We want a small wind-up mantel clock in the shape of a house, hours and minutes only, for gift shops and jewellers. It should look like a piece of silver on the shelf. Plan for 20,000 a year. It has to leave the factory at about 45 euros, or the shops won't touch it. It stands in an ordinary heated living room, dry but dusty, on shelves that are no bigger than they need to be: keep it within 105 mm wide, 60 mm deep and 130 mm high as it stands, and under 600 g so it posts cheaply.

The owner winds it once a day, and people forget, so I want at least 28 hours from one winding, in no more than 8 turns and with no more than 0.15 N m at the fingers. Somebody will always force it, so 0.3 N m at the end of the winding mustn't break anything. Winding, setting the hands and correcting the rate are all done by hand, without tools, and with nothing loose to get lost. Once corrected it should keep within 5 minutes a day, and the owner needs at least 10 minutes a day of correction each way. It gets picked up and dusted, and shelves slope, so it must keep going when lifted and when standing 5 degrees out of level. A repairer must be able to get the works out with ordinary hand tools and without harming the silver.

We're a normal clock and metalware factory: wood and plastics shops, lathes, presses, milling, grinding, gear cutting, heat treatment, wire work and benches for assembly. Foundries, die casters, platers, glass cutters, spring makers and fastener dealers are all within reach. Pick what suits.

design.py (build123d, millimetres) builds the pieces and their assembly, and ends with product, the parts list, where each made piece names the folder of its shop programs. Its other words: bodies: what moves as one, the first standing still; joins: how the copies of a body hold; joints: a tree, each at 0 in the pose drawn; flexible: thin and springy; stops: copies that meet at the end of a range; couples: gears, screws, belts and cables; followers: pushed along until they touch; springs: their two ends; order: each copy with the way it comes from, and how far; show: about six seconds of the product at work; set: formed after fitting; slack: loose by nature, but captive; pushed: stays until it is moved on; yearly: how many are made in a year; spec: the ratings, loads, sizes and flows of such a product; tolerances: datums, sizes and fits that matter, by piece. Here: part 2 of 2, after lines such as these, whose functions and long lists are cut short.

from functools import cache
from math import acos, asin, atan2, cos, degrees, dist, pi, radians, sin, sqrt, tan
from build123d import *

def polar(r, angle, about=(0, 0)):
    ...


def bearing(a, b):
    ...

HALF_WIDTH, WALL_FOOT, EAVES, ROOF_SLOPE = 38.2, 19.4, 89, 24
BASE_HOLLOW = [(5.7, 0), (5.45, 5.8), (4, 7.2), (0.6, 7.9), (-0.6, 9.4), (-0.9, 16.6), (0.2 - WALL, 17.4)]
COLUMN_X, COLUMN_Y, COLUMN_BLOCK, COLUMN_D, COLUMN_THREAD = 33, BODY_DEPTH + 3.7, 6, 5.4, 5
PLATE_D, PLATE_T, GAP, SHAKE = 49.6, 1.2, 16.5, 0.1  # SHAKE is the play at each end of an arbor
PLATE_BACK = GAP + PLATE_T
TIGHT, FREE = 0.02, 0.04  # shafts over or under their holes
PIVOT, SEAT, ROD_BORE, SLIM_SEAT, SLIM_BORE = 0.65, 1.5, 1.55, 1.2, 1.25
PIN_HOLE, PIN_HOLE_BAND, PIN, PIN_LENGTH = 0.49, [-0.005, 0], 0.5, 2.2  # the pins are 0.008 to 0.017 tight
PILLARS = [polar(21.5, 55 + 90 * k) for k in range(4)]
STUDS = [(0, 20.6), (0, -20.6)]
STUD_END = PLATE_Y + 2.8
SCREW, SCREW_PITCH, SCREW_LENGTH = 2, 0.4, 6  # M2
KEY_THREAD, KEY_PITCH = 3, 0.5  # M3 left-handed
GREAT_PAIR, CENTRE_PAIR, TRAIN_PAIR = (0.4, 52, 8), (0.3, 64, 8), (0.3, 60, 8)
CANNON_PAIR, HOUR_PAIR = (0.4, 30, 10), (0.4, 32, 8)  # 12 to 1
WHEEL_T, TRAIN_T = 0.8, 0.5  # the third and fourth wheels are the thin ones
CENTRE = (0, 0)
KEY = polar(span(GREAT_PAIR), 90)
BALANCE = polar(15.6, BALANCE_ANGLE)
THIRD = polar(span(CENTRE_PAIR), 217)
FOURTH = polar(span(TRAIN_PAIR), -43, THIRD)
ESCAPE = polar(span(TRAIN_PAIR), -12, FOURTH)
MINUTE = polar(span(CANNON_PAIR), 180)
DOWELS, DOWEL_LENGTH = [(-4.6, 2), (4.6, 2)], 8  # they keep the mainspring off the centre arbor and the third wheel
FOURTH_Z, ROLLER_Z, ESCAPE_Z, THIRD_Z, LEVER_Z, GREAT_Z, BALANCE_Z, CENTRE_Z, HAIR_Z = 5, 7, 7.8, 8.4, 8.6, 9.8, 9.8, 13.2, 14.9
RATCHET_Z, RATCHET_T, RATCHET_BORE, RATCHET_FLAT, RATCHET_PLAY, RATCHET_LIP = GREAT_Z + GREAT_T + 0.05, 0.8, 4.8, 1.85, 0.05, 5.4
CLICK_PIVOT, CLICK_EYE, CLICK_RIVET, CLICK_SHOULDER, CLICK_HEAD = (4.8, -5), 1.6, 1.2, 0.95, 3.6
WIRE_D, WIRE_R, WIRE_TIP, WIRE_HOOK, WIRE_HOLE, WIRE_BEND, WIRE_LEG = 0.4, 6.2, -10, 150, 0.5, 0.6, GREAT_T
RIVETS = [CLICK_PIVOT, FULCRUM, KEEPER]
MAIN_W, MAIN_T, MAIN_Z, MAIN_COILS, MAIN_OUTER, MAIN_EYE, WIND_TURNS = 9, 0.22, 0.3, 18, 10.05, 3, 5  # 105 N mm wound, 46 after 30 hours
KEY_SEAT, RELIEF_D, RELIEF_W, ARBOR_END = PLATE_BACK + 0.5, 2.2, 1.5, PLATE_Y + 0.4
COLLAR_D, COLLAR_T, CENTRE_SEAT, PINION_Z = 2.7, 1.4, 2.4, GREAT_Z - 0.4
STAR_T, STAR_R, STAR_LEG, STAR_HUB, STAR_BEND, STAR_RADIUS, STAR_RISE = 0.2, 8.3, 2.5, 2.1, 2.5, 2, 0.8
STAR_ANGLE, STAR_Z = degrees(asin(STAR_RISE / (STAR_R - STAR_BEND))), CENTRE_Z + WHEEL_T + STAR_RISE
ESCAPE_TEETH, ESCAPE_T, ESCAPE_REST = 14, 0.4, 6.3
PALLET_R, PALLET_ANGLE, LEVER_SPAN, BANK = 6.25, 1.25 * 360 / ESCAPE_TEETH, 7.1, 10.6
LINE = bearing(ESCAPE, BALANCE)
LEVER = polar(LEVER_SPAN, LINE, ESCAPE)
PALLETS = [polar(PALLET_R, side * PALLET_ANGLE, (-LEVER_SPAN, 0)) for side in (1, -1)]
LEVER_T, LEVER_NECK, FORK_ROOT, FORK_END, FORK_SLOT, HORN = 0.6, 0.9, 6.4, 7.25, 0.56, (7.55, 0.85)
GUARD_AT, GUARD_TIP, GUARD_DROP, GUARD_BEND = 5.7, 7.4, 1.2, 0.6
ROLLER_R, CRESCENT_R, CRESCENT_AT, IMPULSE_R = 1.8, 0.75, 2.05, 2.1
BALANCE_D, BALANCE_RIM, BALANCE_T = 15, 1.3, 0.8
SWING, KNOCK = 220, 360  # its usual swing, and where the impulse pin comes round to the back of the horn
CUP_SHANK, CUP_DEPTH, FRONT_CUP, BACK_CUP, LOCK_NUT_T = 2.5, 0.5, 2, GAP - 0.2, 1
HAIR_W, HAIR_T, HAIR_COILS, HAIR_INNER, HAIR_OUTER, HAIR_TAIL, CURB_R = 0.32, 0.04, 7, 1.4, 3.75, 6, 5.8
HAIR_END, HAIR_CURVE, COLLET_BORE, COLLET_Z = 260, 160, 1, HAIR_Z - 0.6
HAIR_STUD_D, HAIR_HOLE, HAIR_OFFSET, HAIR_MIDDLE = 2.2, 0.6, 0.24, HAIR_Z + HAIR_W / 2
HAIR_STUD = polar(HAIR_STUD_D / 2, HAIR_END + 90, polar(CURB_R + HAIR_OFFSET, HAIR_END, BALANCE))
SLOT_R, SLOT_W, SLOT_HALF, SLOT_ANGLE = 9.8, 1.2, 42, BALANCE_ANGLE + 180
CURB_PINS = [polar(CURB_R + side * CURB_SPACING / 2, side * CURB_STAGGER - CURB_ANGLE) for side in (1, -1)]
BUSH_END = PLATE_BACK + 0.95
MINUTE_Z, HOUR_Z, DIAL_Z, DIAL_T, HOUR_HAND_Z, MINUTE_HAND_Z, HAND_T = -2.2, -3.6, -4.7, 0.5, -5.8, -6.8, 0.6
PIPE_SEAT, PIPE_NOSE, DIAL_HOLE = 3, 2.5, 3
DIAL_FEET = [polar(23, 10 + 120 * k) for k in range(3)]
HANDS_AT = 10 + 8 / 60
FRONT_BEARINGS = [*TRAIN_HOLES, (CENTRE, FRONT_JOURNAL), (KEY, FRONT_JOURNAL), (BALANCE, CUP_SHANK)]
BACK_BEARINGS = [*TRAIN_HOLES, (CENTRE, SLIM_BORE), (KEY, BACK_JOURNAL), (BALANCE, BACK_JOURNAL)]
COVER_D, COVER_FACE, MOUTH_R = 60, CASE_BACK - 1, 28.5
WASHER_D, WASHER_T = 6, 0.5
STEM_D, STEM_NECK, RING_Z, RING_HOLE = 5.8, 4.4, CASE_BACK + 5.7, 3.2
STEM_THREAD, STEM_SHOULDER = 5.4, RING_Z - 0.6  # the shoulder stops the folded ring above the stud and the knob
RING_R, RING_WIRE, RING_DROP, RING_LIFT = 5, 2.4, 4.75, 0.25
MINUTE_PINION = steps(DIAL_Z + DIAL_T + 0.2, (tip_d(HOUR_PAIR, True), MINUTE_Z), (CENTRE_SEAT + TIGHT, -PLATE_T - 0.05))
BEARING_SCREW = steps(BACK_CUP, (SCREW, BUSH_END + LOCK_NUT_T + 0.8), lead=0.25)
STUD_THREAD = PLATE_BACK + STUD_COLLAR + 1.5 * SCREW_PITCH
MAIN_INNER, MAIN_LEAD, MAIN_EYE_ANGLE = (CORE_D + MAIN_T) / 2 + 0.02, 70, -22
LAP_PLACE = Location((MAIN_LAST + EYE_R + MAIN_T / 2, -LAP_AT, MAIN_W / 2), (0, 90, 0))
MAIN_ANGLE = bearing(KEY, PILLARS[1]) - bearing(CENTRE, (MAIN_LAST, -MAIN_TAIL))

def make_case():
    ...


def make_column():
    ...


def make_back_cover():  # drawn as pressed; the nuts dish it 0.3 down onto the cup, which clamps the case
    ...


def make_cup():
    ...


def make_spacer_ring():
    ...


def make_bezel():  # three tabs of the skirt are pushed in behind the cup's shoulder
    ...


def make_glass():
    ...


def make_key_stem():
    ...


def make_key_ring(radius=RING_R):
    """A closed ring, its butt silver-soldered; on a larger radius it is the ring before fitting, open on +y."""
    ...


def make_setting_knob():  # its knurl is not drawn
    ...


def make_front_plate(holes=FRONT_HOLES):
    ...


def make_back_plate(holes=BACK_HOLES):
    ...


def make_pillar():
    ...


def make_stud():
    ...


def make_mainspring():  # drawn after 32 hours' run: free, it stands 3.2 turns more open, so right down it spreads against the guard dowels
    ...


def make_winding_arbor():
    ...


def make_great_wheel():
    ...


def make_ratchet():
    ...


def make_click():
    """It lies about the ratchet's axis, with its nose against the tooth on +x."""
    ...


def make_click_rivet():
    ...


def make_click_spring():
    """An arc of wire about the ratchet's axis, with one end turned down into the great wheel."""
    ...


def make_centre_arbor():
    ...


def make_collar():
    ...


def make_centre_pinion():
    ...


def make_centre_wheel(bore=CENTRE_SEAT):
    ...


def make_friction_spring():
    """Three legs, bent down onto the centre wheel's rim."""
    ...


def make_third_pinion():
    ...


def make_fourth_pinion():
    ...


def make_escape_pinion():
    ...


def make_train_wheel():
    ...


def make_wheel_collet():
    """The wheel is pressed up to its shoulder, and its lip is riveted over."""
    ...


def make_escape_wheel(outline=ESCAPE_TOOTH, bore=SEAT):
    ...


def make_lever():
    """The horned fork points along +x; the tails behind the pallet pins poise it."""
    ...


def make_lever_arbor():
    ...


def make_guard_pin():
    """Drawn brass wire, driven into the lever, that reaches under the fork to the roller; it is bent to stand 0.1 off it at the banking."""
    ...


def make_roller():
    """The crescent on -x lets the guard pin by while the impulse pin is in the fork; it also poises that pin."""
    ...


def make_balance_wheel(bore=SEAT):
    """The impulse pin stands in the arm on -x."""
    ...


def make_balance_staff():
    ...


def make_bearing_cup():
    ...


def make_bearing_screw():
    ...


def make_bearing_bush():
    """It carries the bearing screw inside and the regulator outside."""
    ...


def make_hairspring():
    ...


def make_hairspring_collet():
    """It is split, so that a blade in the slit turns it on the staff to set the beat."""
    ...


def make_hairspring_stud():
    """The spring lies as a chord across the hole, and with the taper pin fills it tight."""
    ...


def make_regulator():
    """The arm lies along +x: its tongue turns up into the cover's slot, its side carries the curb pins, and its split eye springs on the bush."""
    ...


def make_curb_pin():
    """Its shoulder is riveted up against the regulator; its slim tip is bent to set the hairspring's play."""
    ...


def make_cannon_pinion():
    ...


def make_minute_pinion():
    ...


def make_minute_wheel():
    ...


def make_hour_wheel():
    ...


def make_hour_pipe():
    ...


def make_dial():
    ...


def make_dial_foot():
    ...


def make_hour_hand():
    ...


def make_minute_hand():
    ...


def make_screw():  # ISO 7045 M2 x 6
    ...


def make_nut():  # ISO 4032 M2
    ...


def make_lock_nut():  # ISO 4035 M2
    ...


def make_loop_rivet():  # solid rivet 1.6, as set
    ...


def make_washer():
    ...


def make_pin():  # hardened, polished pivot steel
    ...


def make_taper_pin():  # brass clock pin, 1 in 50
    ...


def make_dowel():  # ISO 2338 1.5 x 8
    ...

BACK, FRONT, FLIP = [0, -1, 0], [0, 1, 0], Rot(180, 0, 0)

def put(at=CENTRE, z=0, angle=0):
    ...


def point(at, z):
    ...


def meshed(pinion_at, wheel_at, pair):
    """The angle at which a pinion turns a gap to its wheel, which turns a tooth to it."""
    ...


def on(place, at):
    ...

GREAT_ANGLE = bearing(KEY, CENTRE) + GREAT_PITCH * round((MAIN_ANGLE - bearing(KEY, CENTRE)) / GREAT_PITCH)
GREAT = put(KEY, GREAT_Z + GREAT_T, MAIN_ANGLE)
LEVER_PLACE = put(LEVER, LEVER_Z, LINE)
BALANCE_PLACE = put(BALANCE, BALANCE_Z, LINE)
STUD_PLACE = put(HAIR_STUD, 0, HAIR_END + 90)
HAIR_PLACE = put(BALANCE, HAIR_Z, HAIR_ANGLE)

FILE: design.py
if __name__ == "__main__":
    column, screw, pillar, stud, dowel, rivet = make_column(), make_screw(), make_pillar(), make_stud(), make_dowel(), make_click_rivet()
    train_wheel, collet, pin, curb_pin = make_train_wheel(), make_wheel_collet(), make_pin(), make_curb_pin()
    foot, washer, nut = make_dial_foot(), make_washer(), make_nut()
    assembly = Compound(children=[
        Location() * make_case(),  # Case-1
        *[Location((side * COLUMN_X, COLUMN_Y, WALL_FOOT), (0, 0, 90 - 90 * side)) * column for side in (1, -1)],  # Column

        *[Location((side * COLUMN_X, COLUMN_Y, BASE_HOLLOW[-1][1]), (180, 0, 0)) * screw for side in (1, -1)],  # Screw
        *[put(at, PLATE_BACK) * screw for at in PILLARS],  # Screw
        put() * make_back_cover(),  # Back cover-1
        *[put(at, COVER_FACE) * washer for at in STUDS],  # Washer
        *[put(at, COVER_FACE + WASHER_T, 15) * nut for at in STUDS],  # Nut
        put(KEY) * make_key_stem(),  # Key stem-1
        put((KEY[0], KEY[1] - RING_DROP), RING_Z + RING_LIFT) * make_key_ring(),  # Key ring-1
        put() * make_setting_knob(),  # Setting knob-1
        put() * make_cup(),  # Cup-1
        put() * make_spacer_ring(),  # Spacer ring-1
        put() * make_glass(),  # Glass-1
        put() * make_bezel(),  # Bezel-1
        put(z=-PLATE_T) * make_front_plate(),  # Front plate-1
        put(z=GAP) * make_back_plate(),  # Back plate-1
        *[put(at) * pillar for at in PILLARS],  # Pillar
        *[put(at) * stud for at in STUDS],  # Stud
        *[put(at, -PLATE_T) * dowel for at in DOWELS],  # Dowel
        put(MINUTE, MINUTE_PINION[0][1]) * dowel,  # Dowel-3
        put(KEY, MAIN_Z, MAIN_ANGLE) * make_mainspring(),  # Mainspring-1
        put(KEY, MAIN_Z, MAIN_ANGLE) * LAP_PLACE * make_loop_rivet(),  # Loop rivet-1
        put(KEY, 0, MAIN_ANGLE) * make_winding_arbor(),  # Winding arbor-1

        put(KEY, GREAT_Z, MAIN_ANGLE) * make_great_wheel(),  # Great wheel-1
        put(KEY, RATCHET_Z, MAIN_ANGLE) * make_ratchet(),  # Ratchet-1
        put(KEY, RATCHET_Z, MAIN_ANGLE) * make_click(),  # Click-1
        *[GREAT * Pos(*at) * rivet for at in RIVETS],  # Click rivet
        GREAT * Pos(0, 0, WIRE_BEND) * make_click_spring(),  # Click spring-1
        put() * make_centre_arbor(),  # Centre arbor-1
        put(z=STAR_Z + STAR_T) * make_collar(),  # Collar-1
        put(angle=meshed(CENTRE, KEY, GREAT_PAIR) + (GREAT_ANGLE - MAIN_ANGLE) * GREAT_PAIR[1] / GREAT_PAIR[2]) * make_centre_pinion(),  # Centre pinion-1
        put(CENTRE, CENTRE_Z, bearing(CENTRE, THIRD)) * make_centre_wheel(),  # Centre wheel-1
        put(z=STAR_Z) * make_friction_spring(),  # Friction spring-1
        put(THIRD, 0, meshed(THIRD, CENTRE, CENTRE_PAIR)) * make_third_pinion(),  # Third pinion-1
        put(THIRD, THIRD_Z, bearing(THIRD, FOURTH)) * train_wheel,  # Train wheel-1
        put(FOURTH, 0, meshed(FOURTH, THIRD, TRAIN_PAIR)) * make_fourth_pinion(),  # Fourth pinion-1
        put(FOURTH, FOURTH_Z, bearing(FOURTH, ESCAPE)) * train_wheel,  # Train wheel-2
        *[put(at, z) * FLIP * collet for at, z in ((THIRD, THIRD_Z), (FOURTH, FOURTH_Z))],  # Wheel collet
        put(ESCAPE, 0, meshed(ESCAPE, FOURTH, TRAIN_PAIR)) * make_escape_pinion(),  # Escape pinion-1
        put(ESCAPE, ESCAPE_Z, LINE + ESCAPE_REST) * make_escape_wheel(),  # Escape wheel-1
        put(LEVER) * make_lever_arbor(),  # Lever arbor-1
        LEVER_PLACE * make_lever(),  # Lever-1
        *[LEVER_PLACE * Pos(*at, LEVER_T - PIN_LENGTH) * pin for at in PALLETS],  # Pin
        LEVER_PLACE * make_guard_pin(),  # Guard pin-1
        BALANCE_PLACE * Pos(-IMPULSE_R, 0, BALANCE_T - PIN_LENGTH) * pin,  # Pin-3
        put(BALANCE, ROLLER_Z, LINE) * make_roller(),  # Roller-1
        put(BALANCE) * make_balance_staff(),  # Balance staff-1
        BALANCE_PLACE * make_balance_wheel(),  # Balance wheel-1
        HAIR_PLACE * make_hairspring(),  # Hairspring-1
        HAIR_PLACE * make_hairspring_collet(),  # Hairspring collet-1
        STUD_PLACE * make_hairspring_stud(),  # Hairspring stud-1
        STUD_PLACE * Location((-1.7, -HAIR_T, HAIR_MIDDLE), (0, 90, 0)) * make_taper_pin(),  # Taper pin-1
        put(BALANCE) * make_bearing_cup(),  # Bearing cup-1
        put(BALANCE) * make_bearing_bush(),  # Bearing bush-1
        put(BALANCE) * make_bearing_screw(),  # Bearing screw-1
        put(BALANCE, BUSH_END) * make_lock_nut(),  # Lock nut-1
        put(BALANCE, PLATE_BACK, SLOT_ANGLE) * make_regulator(),  # Regulator-1
        *[put(BALANCE, PLATE_BACK, SLOT_ANGLE) * Pos(*at) * FLIP * curb_pin for at in CURB_PINS],  # Curb pin
        put(angle=meshed(CENTRE, MINUTE, CANNON_PAIR)) * make_cannon_pinion(),  # Cannon pinion-1
        put(MINUTE, MINUTE_Z, bearing(MINUTE, CENTRE)) * make_minute_wheel(),  # Minute wheel-1
        put(MINUTE, 0, meshed(MINUTE, CENTRE, HOUR_PAIR)) * make_minute_pinion(),  # Minute pinion-1
        put(CENTRE, HOUR_Z, bearing(CENTRE, MINUTE)) * make_hour_wheel(),  # Hour wheel-1
        put() * make_hour_pipe(),  # Hour pipe-1
        put(z=DIAL_Z) * make_dial(),  # Dial-1
        *[put(at) * foot for at in DIAL_FEET],  # Dial foot
        put(CENTRE, HOUR_HAND_Z, 90 + 30 * HANDS_AT) * make_hour_hand(),  # Hour hand-1
        put(CENTRE, MINUTE_HAND_Z, 90 + 360 * HANDS_AT) * make_minute_hand(),  # Minute hand-1
    ])


def made(material, finish, *names, **words):
    return {name: {"folder": name.lower().replace(" ", "_"), "material": material, "finish": finish, **words} for name in names}


def thread(male, d, pitch, start, end, at=CENTRE):
    return [{"male": male, "d": d, "pitch": pitch, "from": [*at, start], "to": [*at, end]}]


def hinge(name, body, at, z, on="frame", **words):
    return {"name": name, "type": "hinge", "on": on, "moves": body, "at": point(at, z), "axis": BACK, **words}


def geared(follows, drive, between, ratio):
    return {"follows": follows, "drive": drive, "between": between, "ratio": -ratio}


def fit(way, *copies, travel=30):
    return {"put": list(copies), "from": way, "travel": travel}


def group(name, first, *more):
    return {"group": name, "steps": [{"put": [first]}, *more]}


def across(angle, length=1):
    """A way in the plane of the plates."""
    x, y = polar(length, angle)
    return [x, 0, y]


MAINSPRING = {"bought": f"hardened loop-end clock mainspring {MAIN_W} x {MAIN_T} x 800, with its riveted loop and pierced inner end"}
HAIRSPRING = {"bought": f"hairspring {HAIR_W} x {HAIR_T} on a split collet, overlength"}
product = {
    "name": "House-shaped wind-up mantel clock",
    "yearly": 20000,
    "pieces": {
        **made("zinc", "silver", "Case", "Column"),
        **made("brass C260", "brass", "Back cover", "Cup", "Spacer ring", "Front plate", "Back plate", "Great wheel", "Centre wheel", "Train wheel", "Escape wheel",
               "Lever", "Guard pin", "Roller", "Balance wheel", "Regulator", "Minute wheel", "Hour wheel"),
        **made("brass C260", "brass", "Pillar", "Dial foot", "Bezel", "Wheel collet", "Curb pin", set=True),
        **made("brass C260", "silver", "Dial"),
        **made("brass C260", "bronze", "Key ring", set=True),
        **made("brass C360", "bronze", "Setting knob"),
        **made("brass C360", "bronze", "Key stem", threads=thread(False, KEY_THREAD, KEY_PITCH, KEY_SEAT, KEY_SEAT + STEM_THREAD)),  # left-handed, as on the arbor
        **made("brass C360", "brass", "Collar", "Cannon pinion", "Minute pinion", "Hour pipe", "Hairspring stud"),
        **made("brass C360", "brass", "Bearing bush", threads=thread(False, SCREW, SCREW_PITCH, GAP, BUSH_END)),
        **made("cold-heading steel C10C", "blackened steel", "Stud", set=True, threads=thread(True, SCREW, SCREW_PITCH, STUD_THREAD, STUD_END)),
        **made("cold-heading steel C10C", "steel", "Click rivet", set=True),
        **made("steel C45", "steel", "Winding arbor", set=True, threads=thread(True, KEY_THREAD, KEY_PITCH, KEY_SEAT + RELIEF_W, ARBOR_END)),
        **made("steel C45", "steel", "Ratchet", "Click", "Centre arbor", "Bearing cup"),
        **made("tool steel O1", "steel", "Centre pinion", "Third pinion", "Fourth pinion", "Escape pinion", "Lever arbor", "Balance staff"),
        **made("steel C45", "steel", "Bearing screw", threads=thread(True, SCREW, SCREW_PITCH, BACK_CUP, BEARING_SCREW[-1][1])),
        **made("spring steel", "steel", "Click spring", "Friction spring", flexible=True),
        **made("steel DC01", "blackened steel", "Hour hand", "Minute hand"),
        "Mainspring": {**MAINSPRING, "material": "spring steel", "finish": "blackened steel", "flexible": True},
        "Loop rivet": {**MAINSPRING, "material": "cold-heading steel C10C", "finish": "steel"},
        "Hairspring": {**HAIRSPRING, "material": "spring steel", "finish": "steel", "flexible": True},
        "Hairspring collet": {**HAIRSPRING, "material": "brass C360", "finish": "brass"},
        "Taper pin": {"bought": "brass clock taper pin 0.47 to 0.55 x 4", "material": "brass C260", "finish": "brass"},
        "Pin": {"bought": f"hardened, polished pivot-steel pin {PIN} x {PIN_LENGTH}, 60 HRC, diameter within 0.002", "material": "bearing steel 100Cr6", "finish": "steel"},
        "Glass": {"bought": "flat clock glass 56 x 1.5", "material": "glass", "finish": "clear"},
        "Screw": {"bought": "ISO7045 M2x6"},
        "Nut": {"bought": "ISO4032 M2", "finish": "blackened steel"},
        "Lock nut": {"bought": "ISO4035 M2"},
        "Washer": {"bought": "wide washer M2, 2.2 x 6 x 0.5", "material": "brass C260", "finish": "bronze"},
        "Dowel": {"bought": "ISO2338 1.5x8"},
    },
    "bodies": {
        "frame": ["Case-1"],
        "great wheel": ["Great wheel-1", "Click rivet-1", "Click rivet-2", "Click rivet-3"],
        "arbor": ["Winding arbor-1", "Ratchet-1", "Key stem-1"],
        "ring": ["Key ring-1"],
        "click": ["Click-1"],
        "centre wheel": ["Centre pinion-1", "Centre wheel-1"],
        "minute hand": ["Centre arbor-1", "Collar-1", "Friction spring-1", "Cannon pinion-1", "Minute hand-1", "Setting knob-1"],
        "third wheel": ["Third pinion-1", "Wheel collet-1", "Train wheel-1"],
        "fourth wheel": ["Fourth pinion-1", "Wheel collet-2", "Train wheel-2"],
        "escape wheel": ["Escape pinion-1", "Escape wheel-1"],
        "lever": ["Lever arbor-1", "Lever-1", "Pin-1", "Pin-2", "Guard pin-1"],
        "balance": ["Balance staff-1", "Balance wheel-1", "Roller-1", "Pin-3", "Hairspring collet-1"],
        "regulator": ["Regulator-1", "Curb pin-1", "Curb pin-2"],
        "minute wheel": ["Minute wheel-1", "Minute pinion-1"],
        "hour hand": ["Hour wheel-1", "Hour pipe-1", "Hour hand-1"],
    },
    "joins": [
        *[[f"Pillar-{k}", "Front plate-1", "stake"] for k in (1, 2, 3, 4)],
        *[[f"Stud-{k}", "Back plate-1", "stake"] for k in (1, 2)],
        *[[f"Click rivet-{k}", "Great wheel-1", "stake"] for k in (1, 2, 3)],
        *[[f"Dial foot-{k}", "Dial-1", "stake"] for k in (1, 2, 3)],
        *[[f"Wheel collet-{k}", f"Train wheel-{k}", "stake"] for k in (1, 2)],
        *[[f"Curb pin-{k}", "Regulator-1", "stake"] for k in (1, 2)],
        ["Winding arbor-1", "Ratchet-1", "stake"],
        ["Bezel-1", "Cup-1", "stake"],
        *[[f"Column-{k}", "Case-1", "glue"] for k in (1, 2)],
        *[[f"{name}-{k}", "Front plate-1", "press"] for name in ("Dowel", "Dial foot") for k in (1, 2, 3)],
        *[[copy, "Lever-1", "press"] for copy in ("Pin-1", "Pin-2", "Guard pin-1")],
        *[[copy, "Centre arbor-1", "press"] for copy in ("Collar-1", "Friction spring-1", "Cannon pinion-1", "Minute hand-1", "Setting knob-1")],
        *[[copy, "Balance staff-1", "press"] for copy in ("Balance wheel-1", "Roller-1", "Hairspring collet-1")],
        *[[f"{a}-1", f"{b}-1", "press"] for a, b in (
            ("Centre wheel", "Centre pinion"), ("Wheel collet", "Third pinion"), ("Escape wheel", "Escape pinion"), ("Lever", "Lever arbor"),
            ("Minute wheel", "Minute pinion"), ("Hour wheel", "Hour pipe"), ("Hour hand", "Hour pipe"), ("Bearing cup", "Front plate"), ("Bearing bush", "Back plate"),
            ("Hairspring stud", "Back plate"), ("Taper pin", "Hairspring stud"))],
        ["Wheel collet-2", "Fourth pinion-1", "press"],
        ["Pin-3", "Balance wheel-1", "press"],
    ],
    "joints": [
        hinge("balance", "balance", BALANCE, BALANCE_Z, range=[-KNOCK, KNOCK]),
        hinge("lever", "lever", LEVER, LEVER_Z, range=[-BANK, BANK]),  # the pallet pins bank on the escape wheel's rim
        hinge("escape", "escape wheel", ESCAPE, ESCAPE_Z),
        hinge("fourth", "fourth wheel", FOURTH, FOURTH_Z),
        hinge("third", "third wheel", THIRD, THIRD_Z),
        hinge("centre", "centre wheel", CENTRE, CENTRE_Z),
        hinge("great", "great wheel", KEY, GREAT_Z),
        # Winding goes one way only and ends when the coils close; the spring lets down through the train
        hinge("wind", "arbor", KEY, GREAT_Z, "great wheel", range=[0, 360 * WIND_TURNS], after={"ring": -90}, holds_by=["Click-1", "Ratchet-1"]),
        {"name": "click", "type": "hinge", "on": "great wheel", "moves": "click", "at": on(GREAT, CLICK_PIVOT), "axis": BACK, "range": [-10, 0]},  # a tooth lifts it 7.5; at 10 it has its spring against the keeper
        {"name": "ring", "type": "hinge", "on": "arbor", "moves": "ring", "at": point((0, KEY[1] - 0.19), RING_Z + 0.07), "axis": [1, 0, 0], "range": [-186, 6], "slack": True},
        hinge("set", "minute hand", CENTRE, CENTRE_Z, "centre wheel", holds_by=["Friction spring-1", "Centre wheel-1"]),
        hinge("minute", "minute wheel", MINUTE, MINUTE_Z),
        hinge("hour", "hour hand", CENTRE, HOUR_Z),
        hinge("regulate", "regulator", BALANCE, PLATE_BACK, range=[-SLOT_HALF, SLOT_HALF], holds_by=["Regulator-1", "Bearing bush-1"]),  # the split eye is a spring, drawn unopened
    ],
    "stops": [{"joint": "regulate", "at": side * SLOT_HALF, "between": ["Regulator-1", "Back cover-1"]} for side in (1, -1)],
    "couples": [  # the escape wheel sets the pace, but the power comes the other way, from the great wheel
        geared("fourth", "escape", ["Train wheel-2", "Escape pinion-1"], TRAIN_PAIR[2] / TRAIN_PAIR[1]),
        geared("third", "fourth", ["Train wheel-1", "Fourth pinion-1"], TRAIN_PAIR[2] / TRAIN_PAIR[1]),
        geared("centre", "third", ["Centre wheel-1", "Third pinion-1"], CENTRE_PAIR[2] / CENTRE_PAIR[1]),
        geared("great", "centre", ["Great wheel-1", "Centre pinion-1"], GREAT_PAIR[2] / GREAT_PAIR[1]),
        geared("minute", "set", ["Minute wheel-1", "Cannon pinion-1"], CANNON_PAIR[2] / CANNON_PAIR[1]),  # it also follows the centre wheel, through the friction spring
        geared("hour", "minute", ["Hour wheel-1", "Minute pinion-1"], HOUR_PAIR[2] / HOUR_PAIR[1]),
    ],
    "followers": [
        {"joint": "lever", "between": ["Lever-1", "Pin-3"], "pushed": True},
        {"joint": "escape", "between": ["Escape wheel-1", "Pin-1", "Pin-2"], "toward": -1, "runs_on": 360 / ESCAPE_TEETH},
        {"joint": "click", "between": ["Click-1", "Ratchet-1"], "toward": 1},
    ],
    "springs": [
        {"copy": "Mainspring-1", "from": ["frame", point(PILLARS[1], MAIN_Z + MAIN_W / 2)], "to": ["arbor", on(put(KEY, MAIN_Z + MAIN_W / 2, MAIN_ANGLE), (MAIN_INNER, 0))]},
        {"copy": "Hairspring-1", "from": ["frame", point(HAIR_STUD, HAIR_Z)], "to": ["balance", on(HAIR_PLACE, (HAIR_INNER, 0))]},  # it flexes from the curb pins inward
        {"copy": "Click spring-1", "from": ["great wheel", on(GREAT, polar(WIRE_R, WIRE_HOOK))], "to": ["click", on(GREAT, (*polar(WIRE_R, WIRE_TIP), WIRE_BEND))]},
    ],
    "order": [
        {"put": ["Case-1"]},
        fit(FRONT, "Column-1", "Column-2"),
        fit([0, 0, -1], "Screw-1", "Screw-2"),
        group("lever", "Lever-1", fit(BACK, "Pin-1", "Pin-2"), fit(FRONT, "Guard pin-1"), fit(BACK, "Lever arbor-1")),
        group("balance wheel", "Balance wheel-1", fit(BACK, "Pin-3")),
        # A jig lines the crescent up with the impulse pin. The balance is then poised by drilling its rim, and vibrated with its spring to find the pinning point.
        group("balance", "Balance staff-1", fit(FRONT, "Roller-1"), fit(BACK, "@balance wheel"), fit(BACK, "Hairspring-1", "Hairspring collet-1")),
        group("escape", "Escape pinion-1", fit(BACK, "Escape wheel-1")),
        group("fourth wheel", "Wheel collet-2", fit(BACK, "Train wheel-2")),
        group("fourth", "Fourth pinion-1", fit(FRONT, "@fourth wheel")),
        group("third wheel", "Wheel collet-1", fit(BACK, "Train wheel-1")),
        group("third", "Third pinion-1", fit(FRONT, "@third wheel")),
        group("centre wheel", "Centre pinion-1", fit(BACK, "Centre wheel-1")),
        group("centre", "Centre arbor-1", fit(BACK, "@centre wheel"), fit(BACK, "Friction spring-1"), fit(BACK, "Collar-1")),
        group("great wheel", "Great wheel-1", fit(BACK, "Click-1"), fit(BACK, "Click spring-1"), fit(BACK, "Click rivet-1", "Click rivet-2", "Click rivet-3")),
        group("winding", "Winding arbor-1", fit(BACK, "@great wheel"), fit(BACK, "Ratchet-1")),
        group("regulator", "Regulator-1", fit(FRONT, "Curb pin-1"), fit(FRONT, "Curb pin-2")),
        group("back plate", "Back plate-1", fit(BACK, "Stud-1", "Stud-2"), fit(FRONT, "Hairspring stud-1"), fit(BACK, "@regulator"), fit(BACK, "Bearing bush-1")),
        group("minute wheel", "Minute pinion-1", fit(BACK, "Minute wheel-1")),
        group("hour wheel", "Hour pipe-1", fit(BACK, "Hour wheel-1")),
        group("dial", "Dial-1", fit(BACK, "Dial foot-1", "Dial foot-2", "Dial foot-3")),
        group("movement", "Front plate-1", fit(BACK, "Pillar-1", "Pillar-2", "Pillar-3", "Pillar-4"), fit(BACK, "Dowel-1", "Dowel-2", "Dowel-3", "Bearing cup-1"),
              fit(BACK, "Mainspring-1", "Loop rivet-1"), *[fit(BACK, name) for name in ("@winding", "@fourth", "@escape", "@third", "@lever")],
              {"put": ["@balance"], "path": [[0, -0.6, 0], across(LINE, 2.5), [0, -30, 0]]},
              fit(BACK, "@centre"), fit(BACK, "@back plate"), fit(BACK, "Screw-3", "Screw-4", "Screw-5", "Screw-6"), fit(BACK, "Bearing screw-1"), fit(BACK, "Lock nut-1"),
              # The hairspring's end is fed between the curb pins and through the stud, and pinned from the rim of the movement.
              fit(across(HAIR_END + 90), "Taper pin-1", travel=10), fit(BACK, "Setting knob-1"),
              *[fit(FRONT, name) for name in ("Cannon pinion-1", "@minute wheel", "@hour wheel", "@dial", "Hour hand-1", "Minute hand-1")]),
        # The bezel slips on, and its tabs are pushed in while it rests on the glass.
        group("insert", "Cup-1", *[fit(FRONT, name, travel=40) for name in ("@movement", "Spacer ring-1", "Glass-1", "Bezel-1")]),
        fit(FRONT, "@insert", travel=50),
        fit(BACK, "Back cover-1"),
        fit(BACK, "Washer-1", "Washer-2"),
        fit(BACK, "Nut-1", "Nut-2"),
        group("key", "Key stem-1", fit([0, 0, -1], "Key ring-1")),
        fit(BACK, "@key"),
    ],

    "tolerances": {
        **{name: {"features": [{"at": [*at, PLATE_T / 2], "d": d, "size": "H7", "position": 0.04} for at, d in holes]} for name, holes in (("Front plate", FRONT_BEARINGS), ("Back plate", BACK_BEARINGS))},
        "Lever": {"features": [{"at": [*at, LEVER_T / 2], "size": PIN_HOLE_BAND, "position": 0.04} for at in (*PALLETS, (GUARD_AT, 0))]},
        "Balance wheel": {"features": [{"at": [*at, BALANCE_T / 2], "d": d, "size": size, "position": 0.04}
                                       for at, d, size in ((CENTRE, SEAT, "H7"), ((PIN_HOLE / 2 - IMPULSE_R, 0), PIN_HOLE, PIN_HOLE_BAND))]},
        "Centre wheel": {"features": [{"at": [*CENTRE, WHEEL_T / 2], "d": CENTRE_SEAT, "size": "H7", "position": 0.04}]},
        "Minute pinion": {"features": [{"at": [(CENTRE_SEAT + TIGHT) / 2, 0, MINUTE_Z + WHEEL_T / 2], "size": "js7"}]},
        "Hour pipe": {"features": [{"at": [(d + TIGHT) / 2, 0, z + HAND_T / 2], "size": "js7"} for d, z in ((PIPE_SEAT, HOUR_Z), (PIPE_NOSE, HOUR_HAND_Z))]},
    },
    "spec": {"size": [92, 54, 115], "grams": 530, "loads": [{"joint": "wind", "newton_metres": 0.3}],
             "work": [{"drive": "set", "by": "finger", "out": "hour", "travel": 30}]},
    "show": [
        {"move": {"ring": -90}, "seconds": 0.5},
        {"move": {"wind": 360}, "seconds": 1.5},
        {"move": {"ring": 0}, "seconds": 0.4},
        {"move": {"set": 720}, "seconds": 1.5},
        {"move": {"regulate": -25}, "seconds": 0.5},
        *[{"move": {"balance": side * SWING}, "seconds": 0.29} for side in (1, -1) * 4],
    ],
}
